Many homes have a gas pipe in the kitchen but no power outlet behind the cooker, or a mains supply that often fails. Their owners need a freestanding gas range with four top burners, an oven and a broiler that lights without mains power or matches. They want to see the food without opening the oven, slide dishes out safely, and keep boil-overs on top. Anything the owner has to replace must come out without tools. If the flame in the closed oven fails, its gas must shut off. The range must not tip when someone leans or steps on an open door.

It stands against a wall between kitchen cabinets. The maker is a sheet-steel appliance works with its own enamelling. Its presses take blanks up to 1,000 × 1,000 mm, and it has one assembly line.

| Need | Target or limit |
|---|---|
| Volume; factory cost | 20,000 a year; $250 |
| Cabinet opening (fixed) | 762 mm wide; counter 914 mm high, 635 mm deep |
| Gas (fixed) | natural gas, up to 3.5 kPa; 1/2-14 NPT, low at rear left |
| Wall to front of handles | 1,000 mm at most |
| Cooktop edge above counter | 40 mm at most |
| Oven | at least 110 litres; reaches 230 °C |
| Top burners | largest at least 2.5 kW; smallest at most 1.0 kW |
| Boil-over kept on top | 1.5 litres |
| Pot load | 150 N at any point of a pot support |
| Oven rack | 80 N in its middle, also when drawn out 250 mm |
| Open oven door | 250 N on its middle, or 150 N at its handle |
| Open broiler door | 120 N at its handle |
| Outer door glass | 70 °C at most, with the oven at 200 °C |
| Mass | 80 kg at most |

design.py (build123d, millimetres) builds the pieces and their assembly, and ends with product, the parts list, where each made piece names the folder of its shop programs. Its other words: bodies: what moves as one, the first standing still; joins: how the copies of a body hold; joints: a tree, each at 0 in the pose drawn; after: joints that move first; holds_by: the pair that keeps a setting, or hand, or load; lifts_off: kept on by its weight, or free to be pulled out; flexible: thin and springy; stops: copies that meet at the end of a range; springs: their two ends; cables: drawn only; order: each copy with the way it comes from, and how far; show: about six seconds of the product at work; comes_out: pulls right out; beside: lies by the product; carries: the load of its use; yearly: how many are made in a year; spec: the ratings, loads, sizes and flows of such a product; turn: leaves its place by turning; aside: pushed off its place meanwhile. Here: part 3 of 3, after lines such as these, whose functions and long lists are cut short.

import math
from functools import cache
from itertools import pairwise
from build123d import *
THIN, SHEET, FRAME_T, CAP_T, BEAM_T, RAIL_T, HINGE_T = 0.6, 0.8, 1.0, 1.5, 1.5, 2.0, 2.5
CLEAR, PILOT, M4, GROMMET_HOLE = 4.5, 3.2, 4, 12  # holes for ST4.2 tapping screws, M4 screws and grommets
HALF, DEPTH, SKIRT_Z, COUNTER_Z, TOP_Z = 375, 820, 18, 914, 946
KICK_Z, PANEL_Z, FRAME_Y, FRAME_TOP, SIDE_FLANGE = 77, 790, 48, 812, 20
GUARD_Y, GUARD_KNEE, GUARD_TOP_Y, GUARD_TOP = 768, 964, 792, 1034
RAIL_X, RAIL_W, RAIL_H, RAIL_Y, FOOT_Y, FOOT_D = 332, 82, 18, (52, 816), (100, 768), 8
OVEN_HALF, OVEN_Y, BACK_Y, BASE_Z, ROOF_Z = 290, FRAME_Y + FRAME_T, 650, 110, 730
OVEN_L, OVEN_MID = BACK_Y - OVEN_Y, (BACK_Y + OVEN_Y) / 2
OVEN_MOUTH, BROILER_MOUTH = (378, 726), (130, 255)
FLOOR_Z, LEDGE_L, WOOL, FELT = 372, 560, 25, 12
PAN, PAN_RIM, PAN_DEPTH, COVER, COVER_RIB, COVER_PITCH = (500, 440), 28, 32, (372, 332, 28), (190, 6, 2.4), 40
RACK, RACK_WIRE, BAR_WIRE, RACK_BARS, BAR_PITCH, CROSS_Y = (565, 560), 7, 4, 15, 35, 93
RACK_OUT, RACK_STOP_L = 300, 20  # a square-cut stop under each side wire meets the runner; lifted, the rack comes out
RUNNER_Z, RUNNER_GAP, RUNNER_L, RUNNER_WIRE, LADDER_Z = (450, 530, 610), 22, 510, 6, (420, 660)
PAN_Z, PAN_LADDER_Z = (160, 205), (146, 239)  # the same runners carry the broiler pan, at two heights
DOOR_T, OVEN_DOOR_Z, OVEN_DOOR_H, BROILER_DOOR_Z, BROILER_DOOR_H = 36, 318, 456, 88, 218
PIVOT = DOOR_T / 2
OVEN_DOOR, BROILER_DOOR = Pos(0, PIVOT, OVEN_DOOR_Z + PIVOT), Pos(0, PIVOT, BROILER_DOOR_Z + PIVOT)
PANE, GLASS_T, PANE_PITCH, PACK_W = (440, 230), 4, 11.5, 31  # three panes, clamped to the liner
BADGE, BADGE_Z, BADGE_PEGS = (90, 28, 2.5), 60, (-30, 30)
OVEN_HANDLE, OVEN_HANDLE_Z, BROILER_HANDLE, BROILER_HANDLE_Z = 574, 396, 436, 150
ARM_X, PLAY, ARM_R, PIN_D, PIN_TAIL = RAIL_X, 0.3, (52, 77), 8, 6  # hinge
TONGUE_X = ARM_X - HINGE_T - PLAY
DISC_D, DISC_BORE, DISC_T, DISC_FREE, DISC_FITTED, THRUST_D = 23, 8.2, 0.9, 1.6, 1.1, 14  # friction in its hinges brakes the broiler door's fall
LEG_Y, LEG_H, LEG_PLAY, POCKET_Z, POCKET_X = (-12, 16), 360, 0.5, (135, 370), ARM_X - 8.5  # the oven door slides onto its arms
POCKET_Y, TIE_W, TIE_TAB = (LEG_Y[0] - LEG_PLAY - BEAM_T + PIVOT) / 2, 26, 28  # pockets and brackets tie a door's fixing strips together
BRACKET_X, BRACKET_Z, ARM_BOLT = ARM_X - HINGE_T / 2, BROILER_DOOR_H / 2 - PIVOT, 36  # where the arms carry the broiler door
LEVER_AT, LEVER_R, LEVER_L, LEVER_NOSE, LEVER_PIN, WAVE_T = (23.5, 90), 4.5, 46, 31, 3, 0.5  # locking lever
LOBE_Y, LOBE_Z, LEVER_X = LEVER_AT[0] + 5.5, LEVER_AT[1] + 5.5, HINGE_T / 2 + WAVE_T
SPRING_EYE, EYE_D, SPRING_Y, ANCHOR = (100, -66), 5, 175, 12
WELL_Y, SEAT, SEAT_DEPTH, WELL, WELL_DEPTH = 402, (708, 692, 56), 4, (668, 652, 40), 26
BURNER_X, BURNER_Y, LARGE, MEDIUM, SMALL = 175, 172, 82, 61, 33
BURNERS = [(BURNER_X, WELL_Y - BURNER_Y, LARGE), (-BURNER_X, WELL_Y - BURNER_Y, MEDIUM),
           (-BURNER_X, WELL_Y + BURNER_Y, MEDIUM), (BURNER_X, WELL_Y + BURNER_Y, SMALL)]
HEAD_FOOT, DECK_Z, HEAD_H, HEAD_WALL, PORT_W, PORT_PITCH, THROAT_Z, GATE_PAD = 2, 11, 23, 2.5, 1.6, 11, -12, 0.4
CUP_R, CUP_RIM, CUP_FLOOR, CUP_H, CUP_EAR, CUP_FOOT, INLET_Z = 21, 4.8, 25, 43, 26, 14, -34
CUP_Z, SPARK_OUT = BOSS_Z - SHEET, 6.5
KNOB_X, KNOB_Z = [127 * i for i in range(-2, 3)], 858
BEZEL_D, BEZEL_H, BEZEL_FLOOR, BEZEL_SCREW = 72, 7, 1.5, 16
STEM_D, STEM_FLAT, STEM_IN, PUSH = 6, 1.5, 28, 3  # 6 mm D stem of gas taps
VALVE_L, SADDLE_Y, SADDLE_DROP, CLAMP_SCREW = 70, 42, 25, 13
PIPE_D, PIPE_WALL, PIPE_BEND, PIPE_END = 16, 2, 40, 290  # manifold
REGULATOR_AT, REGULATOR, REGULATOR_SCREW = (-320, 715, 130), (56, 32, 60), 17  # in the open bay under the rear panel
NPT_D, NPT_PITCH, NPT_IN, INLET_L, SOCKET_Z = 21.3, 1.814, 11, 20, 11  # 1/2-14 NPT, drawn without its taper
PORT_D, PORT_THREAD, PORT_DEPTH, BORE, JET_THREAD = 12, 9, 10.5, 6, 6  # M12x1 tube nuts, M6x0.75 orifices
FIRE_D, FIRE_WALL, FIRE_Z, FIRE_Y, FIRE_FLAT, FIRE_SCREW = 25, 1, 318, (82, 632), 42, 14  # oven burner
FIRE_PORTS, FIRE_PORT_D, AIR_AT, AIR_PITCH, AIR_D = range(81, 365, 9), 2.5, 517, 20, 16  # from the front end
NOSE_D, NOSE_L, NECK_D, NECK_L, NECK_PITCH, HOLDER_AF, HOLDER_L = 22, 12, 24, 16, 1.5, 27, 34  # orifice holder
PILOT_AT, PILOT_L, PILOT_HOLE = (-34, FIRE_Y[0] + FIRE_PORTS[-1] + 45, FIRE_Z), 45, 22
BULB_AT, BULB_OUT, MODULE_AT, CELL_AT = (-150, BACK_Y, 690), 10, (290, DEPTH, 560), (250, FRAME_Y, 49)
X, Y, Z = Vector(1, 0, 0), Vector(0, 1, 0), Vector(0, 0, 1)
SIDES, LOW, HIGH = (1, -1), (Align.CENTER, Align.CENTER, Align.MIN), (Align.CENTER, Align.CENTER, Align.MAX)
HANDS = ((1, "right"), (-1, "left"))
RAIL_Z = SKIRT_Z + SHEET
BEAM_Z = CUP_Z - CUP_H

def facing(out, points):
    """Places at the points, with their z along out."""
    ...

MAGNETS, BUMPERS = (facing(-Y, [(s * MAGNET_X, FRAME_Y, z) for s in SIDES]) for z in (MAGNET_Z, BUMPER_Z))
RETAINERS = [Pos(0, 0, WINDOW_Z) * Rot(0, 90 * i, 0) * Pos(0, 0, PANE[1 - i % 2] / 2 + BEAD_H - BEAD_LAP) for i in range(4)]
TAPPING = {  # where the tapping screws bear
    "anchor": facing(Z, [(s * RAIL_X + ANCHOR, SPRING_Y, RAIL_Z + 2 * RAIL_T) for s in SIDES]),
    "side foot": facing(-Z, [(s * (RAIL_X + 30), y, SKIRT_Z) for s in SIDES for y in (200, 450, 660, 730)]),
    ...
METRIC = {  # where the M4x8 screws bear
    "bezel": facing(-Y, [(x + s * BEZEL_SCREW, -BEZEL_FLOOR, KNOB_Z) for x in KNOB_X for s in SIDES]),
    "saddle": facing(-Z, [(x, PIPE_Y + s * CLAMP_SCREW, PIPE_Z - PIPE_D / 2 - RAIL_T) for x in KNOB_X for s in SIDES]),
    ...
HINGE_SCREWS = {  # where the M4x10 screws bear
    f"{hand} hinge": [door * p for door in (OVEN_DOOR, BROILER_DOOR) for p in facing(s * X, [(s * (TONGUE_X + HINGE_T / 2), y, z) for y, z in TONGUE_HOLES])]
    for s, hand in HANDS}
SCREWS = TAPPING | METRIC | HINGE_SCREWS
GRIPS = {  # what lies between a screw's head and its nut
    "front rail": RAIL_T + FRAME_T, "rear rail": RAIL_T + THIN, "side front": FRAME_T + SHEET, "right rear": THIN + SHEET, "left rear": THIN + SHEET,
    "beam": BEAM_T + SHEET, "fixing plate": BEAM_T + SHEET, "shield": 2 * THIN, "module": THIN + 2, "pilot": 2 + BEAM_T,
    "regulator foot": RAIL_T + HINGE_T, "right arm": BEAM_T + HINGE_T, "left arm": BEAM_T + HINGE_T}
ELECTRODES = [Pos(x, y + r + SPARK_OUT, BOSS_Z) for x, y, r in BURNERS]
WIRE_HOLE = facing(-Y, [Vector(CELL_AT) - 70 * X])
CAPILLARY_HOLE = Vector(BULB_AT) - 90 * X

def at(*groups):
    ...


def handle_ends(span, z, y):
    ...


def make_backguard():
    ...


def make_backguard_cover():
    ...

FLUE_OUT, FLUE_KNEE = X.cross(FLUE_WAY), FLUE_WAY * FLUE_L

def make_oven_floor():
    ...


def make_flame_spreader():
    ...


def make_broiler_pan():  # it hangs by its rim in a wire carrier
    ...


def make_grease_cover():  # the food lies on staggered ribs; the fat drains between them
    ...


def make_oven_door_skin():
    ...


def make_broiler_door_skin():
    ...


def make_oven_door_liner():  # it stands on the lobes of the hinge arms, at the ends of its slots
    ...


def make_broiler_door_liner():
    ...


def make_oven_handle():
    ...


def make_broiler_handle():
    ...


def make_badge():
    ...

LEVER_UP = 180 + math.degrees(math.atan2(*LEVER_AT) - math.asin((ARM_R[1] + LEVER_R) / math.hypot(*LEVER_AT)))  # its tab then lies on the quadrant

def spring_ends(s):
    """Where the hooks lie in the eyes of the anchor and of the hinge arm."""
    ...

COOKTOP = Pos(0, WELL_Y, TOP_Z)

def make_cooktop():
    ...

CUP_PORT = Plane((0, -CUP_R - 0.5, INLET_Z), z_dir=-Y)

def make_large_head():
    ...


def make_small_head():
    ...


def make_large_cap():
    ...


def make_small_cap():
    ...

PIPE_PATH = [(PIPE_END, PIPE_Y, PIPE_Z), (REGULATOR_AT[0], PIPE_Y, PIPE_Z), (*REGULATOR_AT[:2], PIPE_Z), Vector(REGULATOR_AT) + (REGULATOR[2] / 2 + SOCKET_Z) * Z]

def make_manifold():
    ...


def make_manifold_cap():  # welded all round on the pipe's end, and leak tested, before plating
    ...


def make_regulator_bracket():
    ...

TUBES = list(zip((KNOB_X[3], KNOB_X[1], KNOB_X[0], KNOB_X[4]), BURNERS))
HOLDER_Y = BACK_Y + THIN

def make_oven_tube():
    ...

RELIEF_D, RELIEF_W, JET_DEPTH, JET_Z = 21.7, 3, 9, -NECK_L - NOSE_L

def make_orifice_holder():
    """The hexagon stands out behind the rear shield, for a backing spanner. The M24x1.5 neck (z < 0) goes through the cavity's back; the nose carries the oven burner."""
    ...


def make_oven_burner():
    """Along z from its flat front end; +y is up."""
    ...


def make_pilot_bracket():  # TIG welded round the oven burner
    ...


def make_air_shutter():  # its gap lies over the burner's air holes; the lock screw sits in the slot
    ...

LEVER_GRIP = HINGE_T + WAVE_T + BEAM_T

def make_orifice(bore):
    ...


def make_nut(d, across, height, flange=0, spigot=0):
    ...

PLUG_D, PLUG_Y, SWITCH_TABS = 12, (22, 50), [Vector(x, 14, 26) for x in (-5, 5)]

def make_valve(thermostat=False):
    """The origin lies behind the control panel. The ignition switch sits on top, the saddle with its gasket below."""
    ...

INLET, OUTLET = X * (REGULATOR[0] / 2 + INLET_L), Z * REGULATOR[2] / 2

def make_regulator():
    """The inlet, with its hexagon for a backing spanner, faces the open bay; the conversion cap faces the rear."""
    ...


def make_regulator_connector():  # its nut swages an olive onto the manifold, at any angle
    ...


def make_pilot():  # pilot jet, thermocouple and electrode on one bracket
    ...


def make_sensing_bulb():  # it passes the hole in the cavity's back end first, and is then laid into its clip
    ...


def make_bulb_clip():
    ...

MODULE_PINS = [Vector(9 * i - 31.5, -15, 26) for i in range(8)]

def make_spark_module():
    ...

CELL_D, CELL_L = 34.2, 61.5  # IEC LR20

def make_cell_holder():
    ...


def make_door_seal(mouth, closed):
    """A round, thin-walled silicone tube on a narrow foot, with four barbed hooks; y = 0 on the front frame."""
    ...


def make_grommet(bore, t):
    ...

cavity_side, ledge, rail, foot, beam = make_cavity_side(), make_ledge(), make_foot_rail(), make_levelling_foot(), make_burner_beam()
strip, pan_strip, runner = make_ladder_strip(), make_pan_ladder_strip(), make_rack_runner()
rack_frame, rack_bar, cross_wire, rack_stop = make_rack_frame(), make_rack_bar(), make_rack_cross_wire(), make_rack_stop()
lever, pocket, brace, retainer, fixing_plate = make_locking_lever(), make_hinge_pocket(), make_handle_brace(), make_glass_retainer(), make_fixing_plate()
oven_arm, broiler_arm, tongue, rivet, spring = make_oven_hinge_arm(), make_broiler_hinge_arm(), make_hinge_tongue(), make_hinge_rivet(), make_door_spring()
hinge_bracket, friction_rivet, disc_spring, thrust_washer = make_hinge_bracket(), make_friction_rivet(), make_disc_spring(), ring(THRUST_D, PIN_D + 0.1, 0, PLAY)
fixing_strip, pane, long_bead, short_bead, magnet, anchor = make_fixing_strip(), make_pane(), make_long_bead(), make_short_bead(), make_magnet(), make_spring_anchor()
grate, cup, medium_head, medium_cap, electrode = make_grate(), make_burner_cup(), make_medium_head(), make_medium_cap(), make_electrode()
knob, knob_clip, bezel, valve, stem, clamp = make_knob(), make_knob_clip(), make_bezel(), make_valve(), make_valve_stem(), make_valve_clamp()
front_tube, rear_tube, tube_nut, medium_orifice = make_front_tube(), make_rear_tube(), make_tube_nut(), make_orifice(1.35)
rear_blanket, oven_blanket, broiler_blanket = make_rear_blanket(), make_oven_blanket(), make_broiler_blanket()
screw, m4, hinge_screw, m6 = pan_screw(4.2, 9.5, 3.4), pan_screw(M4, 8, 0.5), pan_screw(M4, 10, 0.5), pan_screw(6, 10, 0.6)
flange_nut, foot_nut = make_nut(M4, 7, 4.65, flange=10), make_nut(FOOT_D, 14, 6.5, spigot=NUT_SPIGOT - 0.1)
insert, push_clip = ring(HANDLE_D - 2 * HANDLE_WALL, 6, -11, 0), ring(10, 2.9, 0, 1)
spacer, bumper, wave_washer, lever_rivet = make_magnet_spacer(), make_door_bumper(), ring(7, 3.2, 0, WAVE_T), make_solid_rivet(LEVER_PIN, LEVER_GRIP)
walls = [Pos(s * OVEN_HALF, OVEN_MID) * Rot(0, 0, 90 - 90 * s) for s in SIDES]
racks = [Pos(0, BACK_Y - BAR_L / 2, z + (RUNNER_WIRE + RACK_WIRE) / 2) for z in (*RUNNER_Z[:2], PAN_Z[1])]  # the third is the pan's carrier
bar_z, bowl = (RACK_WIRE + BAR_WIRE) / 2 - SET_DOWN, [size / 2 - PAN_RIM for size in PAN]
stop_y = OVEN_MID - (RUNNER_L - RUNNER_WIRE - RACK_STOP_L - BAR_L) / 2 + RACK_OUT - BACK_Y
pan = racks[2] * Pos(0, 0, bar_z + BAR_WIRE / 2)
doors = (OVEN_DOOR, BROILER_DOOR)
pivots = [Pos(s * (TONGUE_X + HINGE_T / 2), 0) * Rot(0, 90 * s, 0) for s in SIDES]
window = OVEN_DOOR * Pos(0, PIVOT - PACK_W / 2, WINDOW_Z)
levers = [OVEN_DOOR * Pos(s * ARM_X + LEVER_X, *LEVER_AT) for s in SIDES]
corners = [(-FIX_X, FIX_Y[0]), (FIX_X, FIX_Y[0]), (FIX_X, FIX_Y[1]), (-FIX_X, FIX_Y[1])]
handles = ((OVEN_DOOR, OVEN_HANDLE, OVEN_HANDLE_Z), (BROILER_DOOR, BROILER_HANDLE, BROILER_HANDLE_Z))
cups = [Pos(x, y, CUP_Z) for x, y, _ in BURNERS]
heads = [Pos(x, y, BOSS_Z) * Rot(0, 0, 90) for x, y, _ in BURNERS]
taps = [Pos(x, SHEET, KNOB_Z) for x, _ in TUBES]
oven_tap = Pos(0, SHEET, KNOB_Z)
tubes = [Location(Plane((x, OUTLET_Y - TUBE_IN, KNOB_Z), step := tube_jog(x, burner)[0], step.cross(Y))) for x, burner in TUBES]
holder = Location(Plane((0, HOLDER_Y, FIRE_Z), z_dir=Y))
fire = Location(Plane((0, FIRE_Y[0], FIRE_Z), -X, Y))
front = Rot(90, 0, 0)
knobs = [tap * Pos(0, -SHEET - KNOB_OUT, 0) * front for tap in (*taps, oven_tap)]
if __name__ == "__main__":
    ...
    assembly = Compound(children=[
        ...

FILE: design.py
        *[Pos(x, y, COUNTER_Z) * Rot(0, 0, 90 * i) * fixing_plate for i, (x, y) in enumerate(corners)],  # Fixing plate
        COOKTOP * make_cooktop(),  # Cooktop-1
        Location() * make_backguard(),  # Backguard-1
        Location() * make_backguard_cover(),  # Backguard cover-1
        *[Pos(s * BURNER_X, WELL_Y, TOP_Z - SEAT_DEPTH) * Rot(0, 0, 90 - 90 * s) * grate for s in SIDES],  # Grate
        *[Pos(0, WELL_Y - s * BURNER_Y, BEAM_Z) * beam for s in SIDES],  # Burner beam
        *[place * cup for place in cups],  # Burner cup
        cups[0] * Pos(0, 0, -CUP_FLOOR) * make_orifice(1.5),  # Large orifice-1
        *[place * Pos(0, 0, -CUP_FLOOR) * medium_orifice for place in cups[1:3]],  # Medium orifice
        cups[3] * Pos(0, 0, -CUP_FLOOR) * make_orifice(0.8),  # Small orifice-1
        heads[0] * make_large_head(),  # Large head-1
        *[place * medium_head for place in heads[1:3]],  # Medium head
        heads[3] * make_small_head(),  # Small head-1
        heads[0] * Pos(0, 0, HEAD_H) * make_large_cap(),  # Large cap-1
        *[place * Pos(0, 0, HEAD_H) * medium_cap for place in heads[1:3]],  # Medium cap
        heads[3] * Pos(0, 0, HEAD_H) * make_small_cap(),  # Small cap-1

        *[place * electrode for place in ELECTRODES],  # Electrode
        Location() * make_manifold(),  # Manifold-1
        Plane(PIPE_PATH[0], z_dir=X) * make_manifold_cap(),  # Manifold cap-1
        Pos(REGULATOR_AT) * make_regulator(),  # Regulator-1
        Pos(REGULATOR_AT) * Pos(OUTLET) * make_regulator_connector(),  # Regulator connector-1
        Location() * make_regulator_bracket(),  # Regulator bracket-1
        *[tap * valve for tap in taps],  # Valve
        *[tap * stem for tap in taps],  # Valve stem
        oven_tap * make_valve(thermostat=True),  # Thermostat-1
        oven_tap * stem,  # Thermostat stem-1
        *[tap * Pos(0, SADDLE_Y, -SADDLE_DROP - PIPE_D / 2) * clamp for tap in (*taps, oven_tap)],  # Valve clamp
        *[tap * Pos(0, -SHEET, 0) * front * bezel for tap in (*taps, oven_tap)],  # Bezel
        *[place * knob for place in knobs],  # Knob
        *[place * knob_clip for place in knobs],  # Knob clip
        *[place * front_tube for place in tubes[:2]],  # Front tube
        *[place * rear_tube for place in tubes[2:]],  # Rear tube
        Location() * make_oven_tube(),  # Oven tube-1
        *[tap * Pos(0, VALVE_L, 0) * Rot(-90, 0, 0) * tube_nut for tap in (*taps, oven_tap)],  # Tube nut
        *[place * Location(CUP_PORT) * tube_nut for place in cups],  # Tube nut
        holder * Pos(0, 0, HOLDER_L) * tube_nut,  # Tube nut-10
        holder * make_orifice_holder(),  # Orifice holder-1
        holder * Pos(0, 0, -THIN - 12) * make_nut(NECK_D, 36, 12),  # Lock nut-1
        holder * Pos(0, 0, JET_Z) * Rot(180, 0, 0) * make_orifice(1.9),  # Oven orifice-1
        fire * make_oven_burner(),  # Oven burner-1
        fire * Pos(0, 0, AIR_AT) * make_air_shutter(),  # Air shutter-1
        Location() * make_pilot_bracket(),  # Pilot bracket-1
        Pos(PILOT_AT) * make_pilot(),  # Pilot-1
        Pos(BULB_AT) * make_sensing_bulb(),  # Sensing bulb-1
        Pos(BULB_AT) * make_bulb_clip(),  # Bulb clip-1

        Pos(MODULE_AT) * make_spark_module(),  # Spark module-1
        Pos(CELL_AT) * make_cell_holder(),  # Cell holder-1
        Pos(CELL_AT) * Pos(0, -19, 0) * Rot(0, 90, 0) * Cylinder(CELL_D / 2, CELL_L),  # Cell-1
        WIRE_HOLE[0] * make_grommet(8, FRAME_T),  # Grommet-1
        Plane(CAPILLARY_HOLE, z_dir=-Y) * make_grommet(2, THIN),  # Capillary grommet-1
        Pos(0, OVEN_MID, FLOOR_Z) * make_oven_floor(),  # Oven floor-1
        Pos(0, OVEN_MID, FLOOR_Z) * make_flame_spreader(),  # Flame spreader-1
        *[wall * Pos(0, s * RUNNER_L / 2) * strip for wall in walls for s in SIDES],  # Ladder strip

        *[wall * Pos(0, s * RUNNER_L / 2) * pan_strip for wall in walls for s in SIDES],  # Pan ladder strip
        *[wall * Pos(-RAIL_T, 0, z + up) * runner for heights in (RUNNER_Z, PAN_Z) for wall in walls for z in heights for up in (0, RUNNER_GAP)],  # Rack runner
        *[rack * rack_frame for rack in racks],  # Rack frame
        *[rack * Pos(BAR_PITCH * (i - RACK_BARS // 2), 0, bar_z) * rack_bar for rack in racks[:2] for i in range(RACK_BARS)],  # Rack bar
        *[racks[2] * Pos(s * (bowl[0] + 10), 0, bar_z) * rack_bar for s in SIDES],  # Rack bar
        *[rack * Pos(0, s * y) * Rot(0, 0, 90) * cross_wire for rack, y in zip(racks, (CROSS_Y, CROSS_Y, bowl[1] + 4)) for s in SIDES],  # Rack cross wire
        *[rack * Pos(s * RACK[0] / 2, stop_y, -(RACK_WIRE + RUNNER_WIRE) / 2) * rack_stop for rack in racks for s in SIDES],  # Rack stop
        pan * make_broiler_pan(),  # Broiler pan-1
        pan * Pos(0, 0, THIN - PAN_DEPTH) * make_grease_cover(),  # Grease cover-1
        Pos(0, FRAME_Y) * make_door_seal(OVEN_MOUTH, True),  # Oven seal-1
        Pos(0, FRAME_Y) * make_door_seal(BROILER_MOUTH, False),  # Broiler seal-1
        *[place * spacer for place in MAGNETS],  # Magnet spacer
        *[place * Pos(0, 0, HINGE_T) * magnet for place in MAGNETS],  # Magnet
        *[place * bumper for place in BUMPERS],  # Door bumper
        OVEN_DOOR * make_oven_door_skin(),  # Oven door skin-1
        OVEN_DOOR * make_oven_door_liner(),  # Oven door liner-1
        *[OVEN_DOOR * Pos(0, i * FELT) * oven_blanket for i in range(3)],  # Oven blanket
        *[OVEN_DOOR * Pos(s * POCKET_X, POCKET_Y) * Rot(0, 0, 90 - 90 * s) * pocket for s in SIDES],  # Hinge pocket
        *[OVEN_DOOR * place * retainer for place in RETAINERS],  # Glass retainer
        window * Pos(0, -PANE_PITCH) * pane,  # Pane-1
        *[window * Pos(0, y) * pane for y in (0, PANE_PITCH)],  # Inner pane
        *[window * Rot(0, a, 0) * Pos(0, 0, -PANE[1] / 2) * long_bead for a in (0, 180)],  # Long bead
        *[window * Rot(0, a, 0) * Pos(0, 0, -PANE[0] / 2) * short_bead for a in (90, 270)],  # Short bead
        OVEN_DOOR * Pos(0, -PIVOT, OVEN_HANDLE_Z) * make_oven_handle(),  # Oven handle-1
        OVEN_DOOR * Pos(0, -PIVOT, BADGE_Z) * front * make_badge(),  # Badge-1
        *[OVEN_DOOR * place * push_clip for place in facing(Y, [(x, SHEET - PIVOT, BADGE_Z) for x in BADGE_PEGS])],  # Badge clip
        BROILER_DOOR * make_broiler_door_skin(),  # Broiler door skin-1
        *[door * place * fixing_strip for door, height in zip(doors, (OVEN_DOOR_H, BROILER_DOOR_H))
          for place in (Pos(0, 0, -PIVOT), Pos(0, 0, height - PIVOT) * Rot(0, 180, 0))],  # Fixing strip
        *[BROILER_DOOR * Pos(0, 0, BRACKET_Z) * Rot(0, 90 - 90 * s, 0) * hinge_bracket for s in SIDES],  # Hinge bracket
        BROILER_DOOR * make_broiler_door_liner(),  # Broiler door liner-1
        *[BROILER_DOOR * Pos(0, i * FELT) * broiler_blanket for i in range(3)],  # Broiler blanket
        BROILER_DOOR * Pos(0, -PIVOT, BROILER_HANDLE_Z) * make_broiler_handle(),  # Broiler handle-1
        *[door * Pos(s * span / 2, SHEET - PIVOT, z) * brace for door, span, z in handles for s in SIDES],  # Handle brace
        *[door * place * insert for door, span, z in handles for place in handle_ends(span, z, 0)],  # Handle insert
        *[door * place * m6 for door, span, z in handles for place in handle_ends(span, z, SHEET + BEAM_T)],  # Handle screw
        *[OVEN_DOOR * Pos(s * ARM_X, 0) * oven_arm for s in SIDES],  # Oven hinge arm
        *[place * lever for place in levers],  # Locking lever
        *[place * Rot(0, -90, 0) * wave_washer for place in levers],  # Wave washer
        *[place * Pos(BEAM_T, 0) * Rot(0, 90, 0) * lever_rivet for place in levers],  # Lever rivet
        *[BROILER_DOOR * Pos(s * ARM_X, 0) * broiler_arm for s in SIDES],  # Broiler hinge arm
        *[door * Pos(s * TONGUE_X, 0) * tongue for door in doors for s in SIDES],  # Hinge tongue
        *[OVEN_DOOR * place * rivet for place in pivots],  # Hinge rivet
        *[BROILER_DOOR * place * friction_rivet for place in pivots],  # Friction rivet
        *[BROILER_DOOR * place * thrust_washer for place in pivots],  # Thrust washer
        *[BROILER_DOOR * place * Pos(0, 0, PLAY + HINGE_T) * disc_spring for place in pivots],  # Disc spring
        *[Pos(s * ARM_X, SPRING_Y, RAIL_Z + RAIL_T) * anchor for s in SIDES],  # Spring anchor
        *[Location(Plane(low, X, top - low)) * spring for low, top in map(spring_ends, SIDES)],  # Door spring
        *[place * m4 for place in at(*METRIC)],  # M4 screw
        *[place * hinge_screw for place in at(*HINGE_SCREWS)],  # Hinge screw
        *[place * Pos(0, 0, -grip) * Rot(180, 0, 0) * flange_nut for name, grip in GRIPS.items() for place in at(name)],  # Flange nut
        *[place * screw for place in at(*TAPPING)],  # Tapping screw
    ])


def copies(piece, last=1, first=1):
    return [f"{piece}-{i}" for i in range(first, last + 1)]


def put(names, way=Z, travel=100):
    return {"put": names if isinstance(names, list) else [names], "from": way, "travel": travel}


def move(name, *path):
    return {"put": [name], "path": path}


def group(name, first, *steps):
    return {"group": name, "steps": [{"put": first if isinstance(first, list) else [first]}, *steps]}


def numbered(name, pieces):
    """The copies that belong to one group of screws."""
    piece, groups = next((piece, list(groups)) for piece, groups in pieces.items() if name in groups)
    before = len(at(*groups[:groups.index(name)]))
    return copies(piece, before + len(SCREWS[name]), before + 1)


def screws(name):
    return numbered(name, {"Tapping screw": TAPPING, "M4 screw": METRIC, "Hinge screw": HINGE_SCREWS})


def nuts(name):
    return numbered(name, {"Flange nut": GRIPS})


def drive(*names, way_in=(), nut_way=()):
    """Puts the screws of each group in, and then their nuts."""
    steps = []
    for name in names:
        out = Plane(SCREWS[name][0]).z_dir
        steps.append({"put": screws(name), "path": [12 * out, *way_in]})
        if name in GRIPS:
            steps.append({"put": nuts(name), "path": [-10 * out, *nut_way]})
    return steps


def made(material, finish, *names, **more):
    return {name: {"folder": name.lower().replace(" ", "_").replace("-", "_"), "material": material, "finish": finish, **more} for name in names}


def bought(name, finish, material, grams, *threads):
    return {"bought": name, "finish": finish, "material": material, "grams": grams, "threads": threads}


def thread(male, d, pitch, start, end):
    return {"male": male, "d": d, "pitch": pitch, "from": start, "to": end}


def lead(d, finish, *points):
    """A wire, capillary or fine tube on the body, through the points."""
    points = [Vector(p) for p in points]
    ways = [(b - a).normalized() for a, b in pairwise(points)]
    turns = [ways[0], *[min(pair, key=lambda w: -max(map(abs, w))) for pair in pairwise(ways)], ways[-1]]
    return {"d": d, "finish": finish, "through": [["body", p, way] for p, way in zip(points, turns)]}


def hinge_groups(i, s):
    """Rivets the oven's and the broiler's hinge of one side, on the bench."""
    return [group(f"hinge {i}", f"Oven hinge arm-{i}", *[put(f"{name}-{i}", X, 20) for name in ("Wave washer", "Locking lever", "Lever rivet")],
                  put(f"Hinge tongue-{i}", -s * X, 30), put(f"Hinge rivet-{i}", s * X, 20)),
            group(f"hinge {i + 2}", f"Friction rivet-{i}",
                  *[put(name, -s * X, 20) for name in (f"Disc spring-{i}", f"Broiler hinge arm-{i}", f"Thrust washer-{i}", f"Hinge tongue-{i + 2}")])]


def door_group(door, k, tie, liner, *trim):
    """Builds a door aside, from its skin, the welded frame of two strips and two ties, and the steps for its liner."""
    low = door.lower()
    return group(f"{low} door", f"{door} door skin-1", put(copies("Handle brace", k + 2, k + 1), Y, 50),
                 group(f"{low} frame", f"Fixing strip-{k + 1}", put(copies(tie, 2), Y, 40), put(f"Fixing strip-{k + 2}", Z, 30)), put(f"@{low} frame", Y, 50),
                 group(f"{low} handle", f"{door} handle-1", put(copies("Handle insert", k + 2, k + 1), Y, 20)), put(f"@{low} handle", -Y, 30),
                 put(copies("Handle screw", k + 2, k + 1), Y, 50), *trim, *[put(name, Y, 60) for name in copies(f"{door} blanket", 3)],
                 *liner, *drive(f"{low} liner"))


def door_copies(door, k):
    return [f"{door} door skin-1", f"{door} door liner-1", *copies(f"{door} blanket", 3), f"{door} handle-1", *screws(f"{door.lower()} liner"),
            *[name for piece in ("Handle insert", "Handle screw", "Handle brace", "Fixing strip") for name in copies(piece, k + 2, k + 1)]]


STEEL, GALVANISED = "steel DC01", "galvanised steel DX51D"
WHITE, ENAMEL = "white paint", "#30343a paint"  # the dark coat, and the white of cooktop and backguard, are vitreous enamel
TAP = "gas tap 6 mm D stem, push to turn, with return spring, saddle gasket and ignition switch 1.5 V 1 A"
THERMOSTAT = "oven gas thermostat 80-260 C with flame safety magnet, saddle gasket and ignition switch 1.5 V 1 A"
TAP_THREADS = [thread(False, PORT_D, 1, Y * VALVE_L, Y * (VALVE_L - PORT_THREAD)),
               *[thread(False, 4, 0.7, (s * BEZEL_SCREW, 0, 0), (s * BEZEL_SCREW, 6, 0)) for s in SIDES],
               *[thread(False, 4, 0.7, p := Vector(0, SADDLE_Y + s * CLAMP_SCREW, 0.2 - SADDLE_DROP - PIPE_D / 2), p + 10 * Z) for s in SIDES]]
KNOBS = [("front right", "Valve", 1), ("front left", "Valve", 2), ("rear left", "Valve", 3), ("rear right", "Valve", 4), ("oven", "Thermostat", 1)]
TURNS = {"Valve": 180, "Thermostat": 270}
TAP_X = [x for x, _ in TUBES] + [0]
HEADS = ["Large head-1", "Medium head-1", "Medium head-2", "Small head-1"]
CAPS, JETS = ([name.replace("head", word) for name in HEADS] for word in ("cap", "orifice"))
TUBE_NAMES = copies("Front tube", 2) + copies("Rear tube", 2)
RACKS = {"lower rack": ("oven door", RUNNER_Z[0], 1), "upper rack": ("oven door", RUNNER_Z[1], 3), "pan": ("broiler door", PAN_Z[1], 15)}  # door, height, runner
BARS = [copies("Rack bar", RACK_BARS), copies("Rack bar", 2 * RACK_BARS, RACK_BARS + 1), copies("Rack bar", 2 * RACK_BARS + 2, 2 * RACK_BARS + 1)]
RACK_COPIES = [(f"Rack frame-{i}", copies("Rack cross wire", 2 * i, 2 * i - 1), copies("Rack stop", 2 * i, 2 * i - 1), bars) for i, bars in enumerate(BARS, 1)]
RACK_BODIES = [[frame, *wires, *stops, *bars] for frame, wires, stops, bars in RACK_COPIES]
RACK_WAY = ((5 - RACK_OUT) * Y, (RUNNER_WIRE + 0.5) * Z, -500 * Y)
LADDERS = {f"{hand} {name}": (s, copies(strip, 2 * i + 2, 2 * i + 1), copies("Rack runner", before + count * (i + 1), before + count * i + 1))
           for name, strip, before, count in (("ladder", "Ladder strip", 0, 6), ("pan ladder", "Pan ladder strip", 12, 4)) for i, (s, hand) in enumerate(HANDS)}
LEVERS_UP = {f"{hand} lever": LEVER_UP for _, hand in HANDS}
PINS = [Vector(MODULE_AT) + pin for pin in MODULE_PINS]
TABS = [[Vector(x, SHEET, KNOB_Z) + tab for x in KNOB_X] for tab in SWITCH_TABS]
CELL_ENDS = [Vector(CELL_AT) + (-35, -8, 10 * s) for s in SIDES]
THROUGH_MOUTH = (150 * Z, -700 * Y)
LOOM_Z, LOOM_Y = 800, 740  # the loom runs over the wool and drops behind the cavity


def from_cell(i):
    x, z = CELL_AT[0] - 70, CELL_AT[2] + 2 - 4 * i
    return [CELL_ENDS[i], CELL_ENDS[i] - 12 * X, (x, FRAME_Y - 10, z), (x, FRAME_Y + 20, z), (x, BACK_Y + 30, z), (x + 90 + 6 * i, LOOM_Y, 200), (x + 90 + 6 * i, LOOM_Y, 620)]


def to_pilot(i, z):
    x, end = -60 - 8 * i, Vector(PILOT_AT) + (4 - 8 * bool(z), 8, z)
    return [(x, 130, LOOM_Z), (x, BACK_Y, LOOM_Z), (x, LOOM_Y, 700), (x, LOOM_Y, 400), (end.X, BACK_Y + 40, end.Z), end]


product = {
    "name": "Freestanding gas range with oven",
    "yearly": 20000,
    "pieces": {
        **made(STEEL, WHITE, "Right side", "Left side", "Control panel", "Kick plate", "Cooktop", "Backguard", "Oven door skin", "Broiler door skin", "Fixing strip", "Handle brace",
               "Hinge pocket", "Hinge bracket"),
        **made(STEEL, ENAMEL, "Front frame", "Cavity side", "Cavity roof", "Cavity base", "Cavity back", "Ledge", "Burner bracket", "Flue", "Flue lid", "Right hinge post",
               "Left hinge post", "Oven floor", "Flame spreader", "Broiler pan", "Grease cover", "Oven door liner", "Broiler door liner", "Large cap", "Medium cap", "Small cap",
               "Front baffle"),
        **made(GALVANISED, "zinc steel", "Rear panel", "Backguard cover", "Rear shield", "Burner beam", "Anti-tip bracket", "Valve clamp", "Spring anchor", "Foot rail", "Magnet spacer",
               "Base shield", "Fixing plate", "Regulator bracket", "Glass retainer"),
        **made("mild steel S235", "zinc steel", "Hinge tongue", "Locking lever", "Manifold", "Manifold cap"),
        **made("structural steel S355", "zinc steel", "Oven hinge arm", "Broiler hinge arm"),
        **made("cold-heading steel C10C", "zinc steel", "Hinge rivet", "Friction rivet", set=True),
        **made("spring steel", "blackened steel", "Door spring"),
        **made("mild steel S235", "chrome", "Ladder strip", "Pan ladder strip"),
        **made("structural steel S355", "chrome", "Rack runner", "Rack frame", "Rack bar", "Rack cross wire", "Rack stop"),
        **made("stainless steel 304", "stainless steel", "Oven handle", "Broiler handle", "Oven burner", "Air shutter", "Pilot bracket"),
        **made("aluminium 3003-H14", "aluminium", "Front tube", "Rear tube", "Oven tube"),
        **made("brass C360", "brass", "Orifice holder"),
        **made("cast iron", ENAMEL, "Grate"),
        **made("aluminium A380", "aluminium", "Burner cup", "Large head", "Medium head", "Small head"),
        **made("zinc", "chrome", "Bezel", "Badge"),
        **made("PBT-GF30", "white plastic", "Knob"),
        **made("felt", "#d8cfa8 felt", "Rear blanket", "Front blanket", "Oven blanket", "Broiler blanket"),  # glass-fibre felt for 500 C
        **made("silicone", "black rubber", "Long bead", "Short bead"),
        "Valve": bought(TAP, "brass", "brass", 95, *TAP_THREADS), "Valve stem": bought(TAP, "brass", "brass", 25),
        "Thermostat": bought(THERMOSTAT, "brass", "brass", 220, *TAP_THREADS), "Thermostat stem": bought(THERMOSTAT, "brass", "brass", 25),
        "Sensing bulb": bought("sensing bulb of the oven thermostat", "stainless steel", "stainless steel", 18),
        "Bulb clip": {**bought("spring clip for a 5 mm thermostat bulb", "stainless steel", "stainless steel", 3), "flexible": True},
        "Regulator": bought("convertible gas appliance regulator 1/2 NPT, 3.5 kPa in, 1.0 or 2.5 kPa out", "aluminium", "aluminium", 200,
                            *[thread(False, NPT_D, NPT_PITCH, mouth, mouth - mouth.normalized() * (NPT_IN + 4)) for mouth in (INLET, OUTLET)],
                            *[thread(False, M4, 0.7, p := place.position - REGULATOR_AT + HINGE_T * X, p + 9 * X) for place in at("regulator")]),
        "Regulator connector": bought("compression connector, 16 mm tube to 1/2 NPT male, with thread sealant", "brass", "brass", 90, thread(True, NPT_D, NPT_PITCH, 4 * Z, -NPT_IN * Z)),
        **{f"{size} orifice": bought(f"gas injector M6x0.75, {bore} mm", "brass", "brass", 2, thread(True, JET_THREAD, 0.75, 0 * Z, -4.5 * Z))
           for size, bore in (("Large", 1.5), ("Medium", 1.35), ("Small", 0.8), ("Oven", 1.9))},
        "Tube nut": bought("compression nut M12x1 with olive, for 8 mm tube", "brass", "brass", 10, thread(True, PORT_D, 1, Z, -8 * Z)),
        "Lock nut": bought("thin nut ISO 8675 M24x1.5", "zinc steel", "steel", 60, thread(False, NECK_D, NECK_PITCH, 0 * Z, 12 * Z)),
        "Lever rivet": {"bought": f"RIVET {LEVER_PIN}x{LEVER_GRIP}"}, "Wave washer": {"bought": "DIN137 M3"},
        "Disc spring": bought(f"disc spring {DISC_D} x {DISC_BORE} x {DISC_T}, free height {DISC_FREE}, 890 N at {DISC_FITTED}", "blackened steel", "spring steel", 2.6),
        "Thrust washer": bought(f"shim ring DIN 988 {PIN_D} x {THRUST_D} x {PLAY}, hardened", "blackened steel", "spring steel", 0.2),

        "Pilot": bought("oven pilot 0.2 mm with thermocouple and spark electrode", "stainless steel", "stainless steel", 60),
        "Electrode": bought("spark electrode with spring clip", "white plastic", "ceramic", 4),
        "Spark module": bought("battery spark module 1.5 V 1 A, five outputs", "black plastic", "PBT", 90),
        "Cell holder": bought("holder for one D cell", "black plastic", "PP", 20), "Cell": bought("alkaline cell LR20 (D) 1.5 V", "steel", "steel", 140),
        "Grommet": bought("grommet for a 12 mm hole, 8 mm bore", "black rubber", "rubber", 1),
        "Capillary grommet": bought("slit high-temperature silicone grommet for a 12 mm hole, 2 mm bore", "black rubber", "silicone", 1),
        "Levelling foot": bought("levelling foot M8x35, 27 mm hexagon pad", "black plastic", "steel", 25, thread(True, FOOT_D, 1.25, 46 * Z, 11 * Z)),
        "Oven seal": bought("oven door gasket, soft 13 x 0.7 tube, four sides, with hooks", "black rubber", "silicone", 65),
        "Broiler seal": bought("oven door gasket, soft 13 x 0.7 tube, three sides, with hooks", "black rubber", "silicone", 30),
        "Door bumper": bought("push-in oven door bumper 14 x 11", "black rubber", "silicone", 2),

        "Magnet": bought("alnico shallow pot magnet 28.6 x 8.5, 50 N, 450 C", "steel", "steel", 37),  # it holds only about 22 N on the thin, enamelled liner
        "Pane": bought("toughened glass 440 x 230 x 4", "clear", "glass", 1010),
        "Inner pane": bought("toughened heat-reflecting oven glass 440 x 230 x 4", "clear", "glass", 1010),
        "Cavity wool": bought("foil-faced glass wool 25 mm, 500 C, 600 mm roll", "aluminium", "glass wool felt", 890),
        "Handle insert": bought("knurled tube insert M6 for 25 x 1.5 tube", "zinc steel", "steel", 20, thread(False, 6, 1, 0 * Z, -11 * Z)),
        "Knob clip": bought("barbed knob spring clip for a 6 mm D stem", "blackened steel", "spring steel", 0.5),
        "Badge clip": bought("push-on clip for a 3 mm peg", "blackened steel", "spring steel", 0.3),
        "Flange nut": bought("serrated flange nut DIN 6923 M4", "zinc steel", "steel", 1.7, thread(False, M4, 0.7, 0 * Z, 4.65 * Z)),
        "Foot nut": bought("weld nut DIN 929 M8", "steel", "steel", 6, thread(False, FOOT_D, 1.25, -0.9 * Z, 6.5 * Z)),
        # the screws of handles, bezels, saddles and regulator have a patch of thread lock
        "Handle screw": {"bought": "ISO7045 M6x10"}, "M4 screw": {"bought": "ISO7045 M4x8"}, "Hinge screw": {"bought": "ISO7045 M4x10"}, "Tapping screw": {"bought": "TAPPING 4.2x9.5"}},
    "bodies": {
        "body": ["Front frame-1"],
        "oven hinges": [*copies("Oven hinge arm", 2), *copies("Wave washer", 2), *copies("Lever rivet", 2)],
        **{name: [f"Locking lever-{i}"] for i, name in enumerate(LEVERS_UP, 1)},
        "oven door": [*door_copies("Oven", 0), "Pane-1", *copies("Inner pane", 2), *copies("Long bead", 2), *copies("Short bead", 2), *copies("Glass retainer", 4),
                      *screws("retainer"), *copies("Hinge pocket", 2), "Badge-1", *copies("Badge clip", 2)],
        "broiler door": [*door_copies("Broiler", 2), *copies("Broiler hinge arm", 2), *copies("Hinge bracket", 2), *copies("Disc spring", 2),
                         *[name for _, hand in HANDS for name in screws(f"{hand} arm") + nuts(f"{hand} arm")]],
        "lower rack": RACK_BODIES[0], "upper rack": RACK_BODIES[1], "pan": [*RACK_BODIES[2], "Broiler pan-1", "Grease cover-1"],
        **{f"{name} knob": [f"Knob-{k}", f"Knob clip-{k}", f"{unit} stem-{i}"] for k, (name, unit, i) in enumerate(KNOBS, 1)}},
    "joins": [
        # spot welds
        *[[wall, end, "weld"] for wall in (*copies("Cavity side", 2), "Cavity roof-1", "Cavity base-1") for end in ("Front frame-1", "Cavity back-1")],
        *[[wall, end, "weld"] for wall in copies("Cavity side", 2) for end in ("Cavity roof-1", "Cavity base-1")],
        *[[f"Ledge-{i}", f"Cavity side-{i}", "weld"] for i in (1, 2)], ["Burner bracket-1", "Front baffle-1", "weld"],
        *[[name, "Front frame-1", "weld"] for name in ("Right hinge post-1", "Left hinge post-1")],
        *[[f"{piece}-{i + 1}", ("Oven door skin-1", "Broiler door skin-1")[i // 2], "weld"] for piece in ("Fixing strip", "Handle brace") for i in range(4)],
        *[[name, strip, "weld"] for tie, k in (("Hinge pocket", 0), ("Hinge bracket", 2)) for name in copies(tie, 2) for strip in copies("Fixing strip", k + 2, k + 1)],
        ["Flue lid-1", "Flue-1", "weld"], ["Flue-1", "Cavity back-1", "weld"],
        # projection welds
        *[[name, f"Foot rail-{i // 2 + 1}", "weld"] for i, name in enumerate(copies("Foot nut", 4))],
        *[[name, frame, "weld"] for frame, *rest in RACK_BODIES for name in rest],
        *[[bar, wire, "weld"] for _, wires, _, bars in RACK_COPIES for wire in wires for bar in bars],
        *[[runner, strip, "weld"] for _, strips, runners in LADDERS.values() for strip in strips for runner in runners],
        # TIG welds
        ["Manifold cap-1", "Manifold-1", "weld"], ["Pilot bracket-1", "Oven burner-1", "weld"],
        # the arms turn on the rivets' shoulders; the broiler's get high-temperature grease, and are held down on their disc springs while washer and tongue go on and the rivet is staked
        *[[name, f"Hinge tongue-{i}", "stake"] for i, name in enumerate(copies("Hinge rivet", 2) + copies("Friction rivet", 2), 1)],
        *[[f"Lever rivet-{i}", f"Oven hinge arm-{i}", "stake"] for i in (1, 2)],
        # the inserts' knurls and the knob clips' barbs bite in; both are drawn smooth
        *[[f"Handle insert-{i + 1}", ("Oven handle-1", "Broiler handle-1")[i // 2], "press"] for i in range(4)],
        *[join for k, (_, unit, i) in enumerate(KNOBS, 1) for join in ([f"Knob clip-{k}", f"Knob-{k}", "press"], [f"Knob clip-{k}", f"{unit} stem-{i}", "clamp"])],
        # each nut swages an olive onto its tube and seats it in the port, and can be undone
        *[[f"Tube nut-{i}", tube, "crimp"] for i, tube in enumerate(2 * [*TUBE_NAMES, "Oven tube-1"], 1)], ["Regulator connector-1", "Manifold-1", "crimp"],
        *[[clip, "Badge-1", "clamp"] for clip in copies("Badge clip", 2)], ["Bulb clip-1", "Sensing bulb-1", "clamp"],
        *[[name, "Cooktop-1", "snap"] for name in copies("Electrode", 4)],
        *[[name, "Front frame-1", "snap"] for name in ("Oven seal-1", "Broiler seal-1", "Grommet-1", *copies("Door bumper", 2))],
        ["Capillary grommet-1", "Cavity back-1", "snap"],
        ["Cell-1", "Cell holder-1", "snap"],  # held by the holder's lips and spring contact
        *[[head, f"Burner cup-{i}", "rests"] for i, head in enumerate(HEADS, 1)], *[[cap, head, "rests"] for cap, head in zip(CAPS, HEADS)],
        *[[name, "Cooktop-1", "rests"] for name in copies("Grate", 2)], ["Oven floor-1", "Ledge-1", "rests"], ["Oven floor-1", "Ledge-2", "rests"],
        ["Kick plate-1", "Foot rail-1", "rests"], ["Kick plate-1", "Foot rail-2", "rests"],  # it also hooks into the front frame
        *[["Broiler pan-1", bar, "rests"] for bar in BARS[2]], ["Grease cover-1", "Broiler pan-1", "rests"], ["Cavity wool-1", "Cavity roof-1", "rests"]],
    "joints": [
        {"name": "oven door", "type": "hinge", "on": "body", "moves": "oven hinges", "at": OVEN_DOOR.position, "axis": X, "range": [0, 90]},
        *[{"name": name, "type": "hinge", "on": "oven hinges", "moves": name, "at": OVEN_DOOR.position + (s * ARM_X + LEVER_X, *LEVER_AT), "axis": -X, "range": [0, LEVER_UP],
           "after": {"oven door": 90}, "holds_by": [f"Wave washer-{i}", f"Locking lever-{i}"]} for i, (s, name) in enumerate(zip(SIDES, LEVERS_UP), 1)],
        {"name": "lift off", "type": "slide", "on": "oven hinges", "moves": "oven door", "at": OVEN_DOOR.position + POCKET_Z[0] * Z, "axis": Z, "range": [0, LEG_H + 2 * PIVOT],
         "comes_out": True, "holds_by": "hand", "after": {"oven door": 25, **LEVERS_UP}},
        {"name": "broiler door", "type": "hinge", "on": "body", "moves": "broiler door", "at": BROILER_DOOR.position, "axis": X, "range": [0, 90],
         "holds_by": ["Magnet-1", "Broiler door liner-1"]},
        *[{"name": name, "type": "slide", "on": "body", "moves": name, "at": (0, OVEN_MID, z), "axis": -Y, "range": [0, RACK_OUT], "lifts_off": True, "after": {door: 90}}
          for name, (door, z, _) in RACKS.items()],
        # a knob leaves its off position only when pushed; that catch, the return spring and the end stops lie inside the taps
        *[{"name": f"{name} knob", "type": "turn-slide", "on": "body", "moves": f"{name} knob", "at": (x, 0, KNOB_Z), "axis": -Y,
           "range": {"slide": [-PUSH, 0], "turn": [0, TURNS[unit]]}, "holds_by": [f"{unit} stem-{i}", f"{unit}-{i}"]} for x, (name, unit, i) in zip(TAP_X, KNOBS)]],
    "stops": [{"joint": "oven door", "at": 90, "between": ["Oven hinge arm-1", "Right hinge post-1"]},
              {"joint": "broiler door", "at": 90, "between": ["Broiler hinge arm-1", "Right hinge post-1"]},
              {"joint": "oven door", "at": 0, "between": ["Oven door liner-1", "Door bumper-1"]},
              {"joint": "broiler door", "at": 0, "between": ["Broiler door liner-1", "Magnet-1"]},
              *[{"joint": name, "at": LEVER_UP, "between": [f"Locking lever-{i}", f"Oven hinge arm-{i}"]} for i, name in enumerate(LEVERS_UP, 1)],
              *[{"joint": name, "at": RACK_OUT, "between": [f"Rack stop-{2 * i + 1}", f"Rack runner-{runner}"]} for i, (name, (_, _, runner)) in enumerate(RACKS.items())]],
    "springs": [{"copy": f"Door spring-{i}", "from": ["body", spring_ends(s)[0]], "to": ["oven hinges", spring_ends(s)[1]]} for i, s in enumerate(SIDES, 1)],
    "cables": [  # the wires have silicone insulation; the ties that hold them off the hot cavity are not drawn
        # plus to the module; minus through the five switches in parallel; the module's earth
        lead(2, "red rubber", *from_cell(0), PINS[7] + 25 * Z, PINS[7]),
        lead(2, "black rubber", *from_cell(1), (346, BACK_Y, LOOM_Z), (300, 140, 850), TABS[1][4] + (10, 30, 14), TABS[1][4]),
        *[lead(2, "black rubber", a, a + (-16, 8 * s, 14), b + (16, 8 * s, 14), b) for s, tabs in zip(SIDES, TABS) for b, a in pairwise(tabs)],
        lead(2, "black rubber", TABS[0][4], TABS[0][4] + (-6, 40, 14), (230, 140, 850), (300, BACK_Y, LOOM_Z), PINS[6] + 60 * Z, PINS[6]),
        lead(2, "green rubber", PINS[5], PINS[5] + 14 * Z, PINS[5] + (32, 0, 4), at("module")[0].position - 18 * Y, at("module")[0].position - 8 * Y),
        # spark leads
        *[lead(3, "white rubber", pin, pin + 80 * Z, (pin.X, LOOM_Y - 50, LOOM_Z), (pin.X, BACK_Y - 30, LOOM_Z + 10), (tip.X + 25, tip.Y + 50, LOOM_Z + 20), tip - 22 * Z, tip)
          for pin, tip in zip(PINS[1:5], [p.position - 28 * Z for p in ELECTRODES])],
        lead(3, "white rubber", PINS[0], PINS[0] + 14 * Z, PINS[0] + (-40, 0, -10), (60, LOOM_Y + 40, 290), (PILOT_AT[0] - 4, BACK_Y + 40, FIRE_Z - 6), Vector(PILOT_AT) + (-4, 8, -6)),
        # pilot tube, thermocouple lead and capillary
        *[lead(d, finish, (x, SHEET + 62, KNOB_Z + dz), (x - 4, 95, KNOB_Z + dz - 4), *to_pilot(i, z))
          for i, (d, finish, x, dz, z) in enumerate(((4, "aluminium", -16, -6, 0), (2, "copper", -21, 2, 6)))],
        lead(1.5, "copper", (-20, SHEET + 62, KNOB_Z + 12), (-30, 100, KNOB_Z + 4), (-90, 150, LOOM_Z), (-230, BACK_Y, LOOM_Z), CAPILLARY_HOLE + (0, 70, 20),
             CAPILLARY_HOLE + 35 * Y, CAPILLARY_HOLE - 3 * Y, Vector(BULB_AT) + (-70, -BULB_OUT, 0))],
    "order": [
        {"put": ["Front frame-1"]}, put(["Right hinge post-1", "Left hinge post-1"], Y),
        *[step for i, s in enumerate(SIDES) for step in (
            group(f"wall {i + 1}", f"Cavity side-{i + 1}", put(f"Ledge-{i + 1}", -s * X, 40)), put(f"@wall {i + 1}", Y))],
        put("Cavity base-1", Y, 650), move("Cavity roof-1", 25 * Z, 100 * Y),
        group("back", "Cavity back-1", group("flue", "Flue-1", put("Flue lid-1", FLUE_OUT, 60)), put("@flue", Y, 60)), put("@back", Y),
        # the welded cavity is enamelled here
        *[step for i in (1, 2) for step in (group(f"rail {i}", f"Foot rail-{i}", put(copies("Foot nut", 2 * i, 2 * i - 1), Z, 30),
                                                  put(copies("Levelling foot", 2 * i, 2 * i - 1), -Z, 50)), put(f"@rail {i}", -Z, 60))],
        *drive("front rail", nut_way=(15 * Z, 800 * X)), *drive("rear rail"), put(copies("Spring anchor", 2), Z, 20), *drive("anchor"),
        put("Base shield-1", -Z, 80), *drive("right base", "left base"),
        group("holder", "Orifice holder-1", put("Oven orifice-1", -Y, 20)), put("@holder", Y, 250), move("Lock nut-1", -40 * Y, *THROUGH_MOUTH),
        group("baffle", "Front baffle-1", put("Burner bracket-1", Y, 30), put("Front blanket-1", -Y, 30)), move("@baffle", 20 * Y, -115 * Z, -300 * Y), *drive("baffle"),
        put("Bulb clip-1", -Y, 700), *drive("bulb"),
        group("oven burner", "Oven burner-1", put("Pilot bracket-1", Y, 160), put("Pilot-1", -Y, 30), *drive("pilot"), put("Air shutter-1", Y, 80), *drive("shutter")),
        move("@oven burner", -18 * Y, *THROUGH_MOUTH), *drive("burner", way_in=THROUGH_MOUTH),
        group("floor", "Oven floor-1", put("Flame spreader-1", -Z, 40), *drive("spreader")), move("@floor", 50 * Z, -700 * Y),
        *[step for name, (s, strips, runners) in LADDERS.items() for step in (
            group(name, runners[0], put(strips, s * X, 20), put(runners[1:], -s * X, 40)), move(f"@{name}", -40 * s * X, -700 * Y), *drive(name))],
        *[group(name, frame, put(wires, Z, 20), put(stops, -Z, 20), put(bars, Z, 20)) for name, (frame, wires, stops, bars) in zip(RACKS, RACK_COPIES)],
        *[move(f"@{name}", *RACK_WAY) for name in RACKS], *[move(name, (PAN_DEPTH + 1) * Z, -700 * Y) for name in ("Broiler pan-1", "Grease cover-1")],
        put(["Oven seal-1", "Broiler seal-1", "Grommet-1", "Cell holder-1", *copies("Magnet spacer", 2), *copies("Door bumper", 2)], -Y, 30), put(copies("Magnet", 2), -Y, 30), *drive("magnet", "cell"),
        *[step for i, s in enumerate(SIDES, 1) for step in hinge_groups(i, s)],
        door_group("Broiler", 2, "Hinge bracket", [put("Broiler door liner-1", Y, 120)],
                   put("@hinge 3", Y, 50), put("@hinge 4", Y, 50), *drive("right arm", "left arm", way_in=(100 * Y,), nut_way=(100 * Y,))),
        door_group("Oven", 0, "Hinge pocket", [group(
            "oven liner", "Oven door liner-1",
            group("window", "Long bead-1", put(["Pane-1", *copies("Inner pane", 2)], Z, 30), put("Short bead-1", X, 30), put("Short bead-2", -X, 30), put("Long bead-2", Z, 30)),
            put("@window", -Y, 60), put(copies("Glass retainer", 4), -Y, 50), *drive("retainer")), put("@oven liner", Y, 60)],
                   put("Badge-1", -Y, 20), put(copies("Badge clip", 2), Y, 50)),
        group("hinged door", ["@hinge 1", "@hinge 2"], {**put("@oven door", Z, 500), "aside": {name: 9 * Y for name in copies("Locking lever", 2)}}),
        put("@hinged door", -Y, 200), put("@broiler door", -Y, 200), *drive("right hinge", "left hinge"),
        put("Door spring-1", X), put("Door spring-2", -X),  # stretched and hooked in
        move("Cavity wool-1", 20 * Z, 700 * Z), put("Rear blanket-1", Y, 250), put("Rear blanket-2", Y, 250), put("Rear shield-1", Y, 250), *drive("shield"),
        group("regulator", "Regulator-1", put("Regulator connector-1", Z, 30), put("Regulator bracket-1", -X, 30), *drive("regulator")),
        put("@regulator", Z, 40), *drive("regulator foot", nut_way=(15 * Z, 200 * Y)),
        put("Right side-1", X), put("Left side-1", -X), *drive("side foot", "side front"),
        group("gas train", "Manifold-1", put("Manifold cap-1", X, 30),
              *[put([f"{unit}-{i}", f"{unit} stem-{i}"], Z, 50) for _, unit, i in KNOBS], put(copies("Valve clamp", 5), -Z, 20), *drive("saddle"),
              put(copies("Tube nut", 5), Y, 20), put(TUBE_NAMES, Y, 40),
              *[step for i, jet in enumerate(JETS, 1) for step in (
                  group(f"cup {i}", f"Burner cup-{i}", put(jet, Z, 50), put(f"Tube nut-{i + 5}", -Y, 20)), move(f"@cup {i}", 25 * Y, 100 * Z))],
              move("Burner beam-1", -2 * Z, 80 * Y, 150 * Z), put("Burner beam-2", Y, 100), *drive("cup foot")),
        put("@gas train", Z, 800), *drive("beam"), put("Tube nut-10", Y, 200), put("Oven tube-1", Y, 800),
        {**put("Sensing bulb-1", Y, 400), "turn": {"at": CAPILLARY_HOLE - BULB_OUT * Y, "axis": Z, "angle": -90}}, put("Capillary grommet-1", Y, 200),
        put("Control panel-1", -Y), put(copies("Fixing plate", 4), Z, 30), *drive("panel top", "fixing plate"), *drive("panel low", way_in=(20 * Y, 200 * Z)), put(copies("Bezel", 5), -Y, 50), *drive("bezel"),
        *[step for k in range(1, 6) for step in (group(f"knob {k}", f"Knob-{k}", put(f"Knob clip-{k}", Y, 30)), put(f"@knob {k}", -Y, 50))],
        group("rear panel", "Rear panel-1", put("Spark module-1", -Y, 20), *drive("module")), put("@rear panel", Y),
        *[step for s, hand in HANDS for step in drive(f"{hand} rear", nut_way=(-70 * Y, -25 * s * X, 700 * Z))],
        group("cooktop", "Cooktop-1", put(copies("Electrode", 4), Z, 60), put("Backguard-1", Z, 30), *drive("guard"),
              put("Backguard cover-1", Y, 30), *drive("cover top")), put("@cooktop"), *drive("cover low", "cup"),
        put(HEADS), put(CAPS), put(copies("Grate", 2)), put("Cell-1", -Y), move("Kick plate-1", 6 * Z, -100 * Y), put("Anti-tip bracket-1", Y)],
    "show": [{"move": {"front right knob.slide": -PUSH, "oven knob.slide": -PUSH}, "seconds": 0.3},
             {"move": {"front right knob.turn": 90, "oven knob.turn": 180}, "seconds": 0.9},
             {"move": {"front right knob.slide": 0, "oven knob.slide": 0}, "seconds": 0.3}, {"move": {"oven door": 90}, "seconds": 1.2},
             {"move": {"upper rack": 250}, "seconds": 0.7}, {"move": {"upper rack": 0}, "seconds": 0.6}, {"move": {"oven door": 0}, "seconds": 0.9},
             {"move": {"broiler door": 90}, "seconds": 0.8}, {"move": {"pan": 250}, "seconds": 0.7}],
    "carries": [{"on": ["Grate-1"], "newtons": 200}, {"on": BARS[0], "newtons": 100}],
    "beside": ["Anti-tip bracket-1"],  # screwed to the floor with screws that suit it; the range slides into it
    "spec": {
        "size": [2 * HALF, None, GUARD_TOP], "mates": [["Regulator-1", "1/2 NPT"]],
        "volts": 1.5, "watts": 1.5,  # the igniter; the five burners take 13 kW of natural gas at 1.0 kPa
        "loads": [{"joint": "oven door", "newtons": 180}, {"joint": "broiler door", "newtons": 150}],  # at the handles; the open oven door is rated 333 N on its middle
        "hot": {"Oven burner-1": 400, **{cap: 350 for cap in CAPS}, **{beam: 90 for beam in copies("Burner beam", 2)}},
        "flows": [{"of": "gas", "bar": 0.035, "in": INLET + REGULATOR_AT - 18 * X, "out": jet,
                   "open": {f"{name} knob.turn": 90}, "shut": {f"{name} knob.turn": 0}, "bore": 0.8}
                  for (name, _, _), jet in zip(KNOBS, [(x, y, CUP_Z - CUP_FLOOR) for x, y, _ in BURNERS] + [(0, HOLDER_Y + JET_Z, FIRE_Z)])]}}
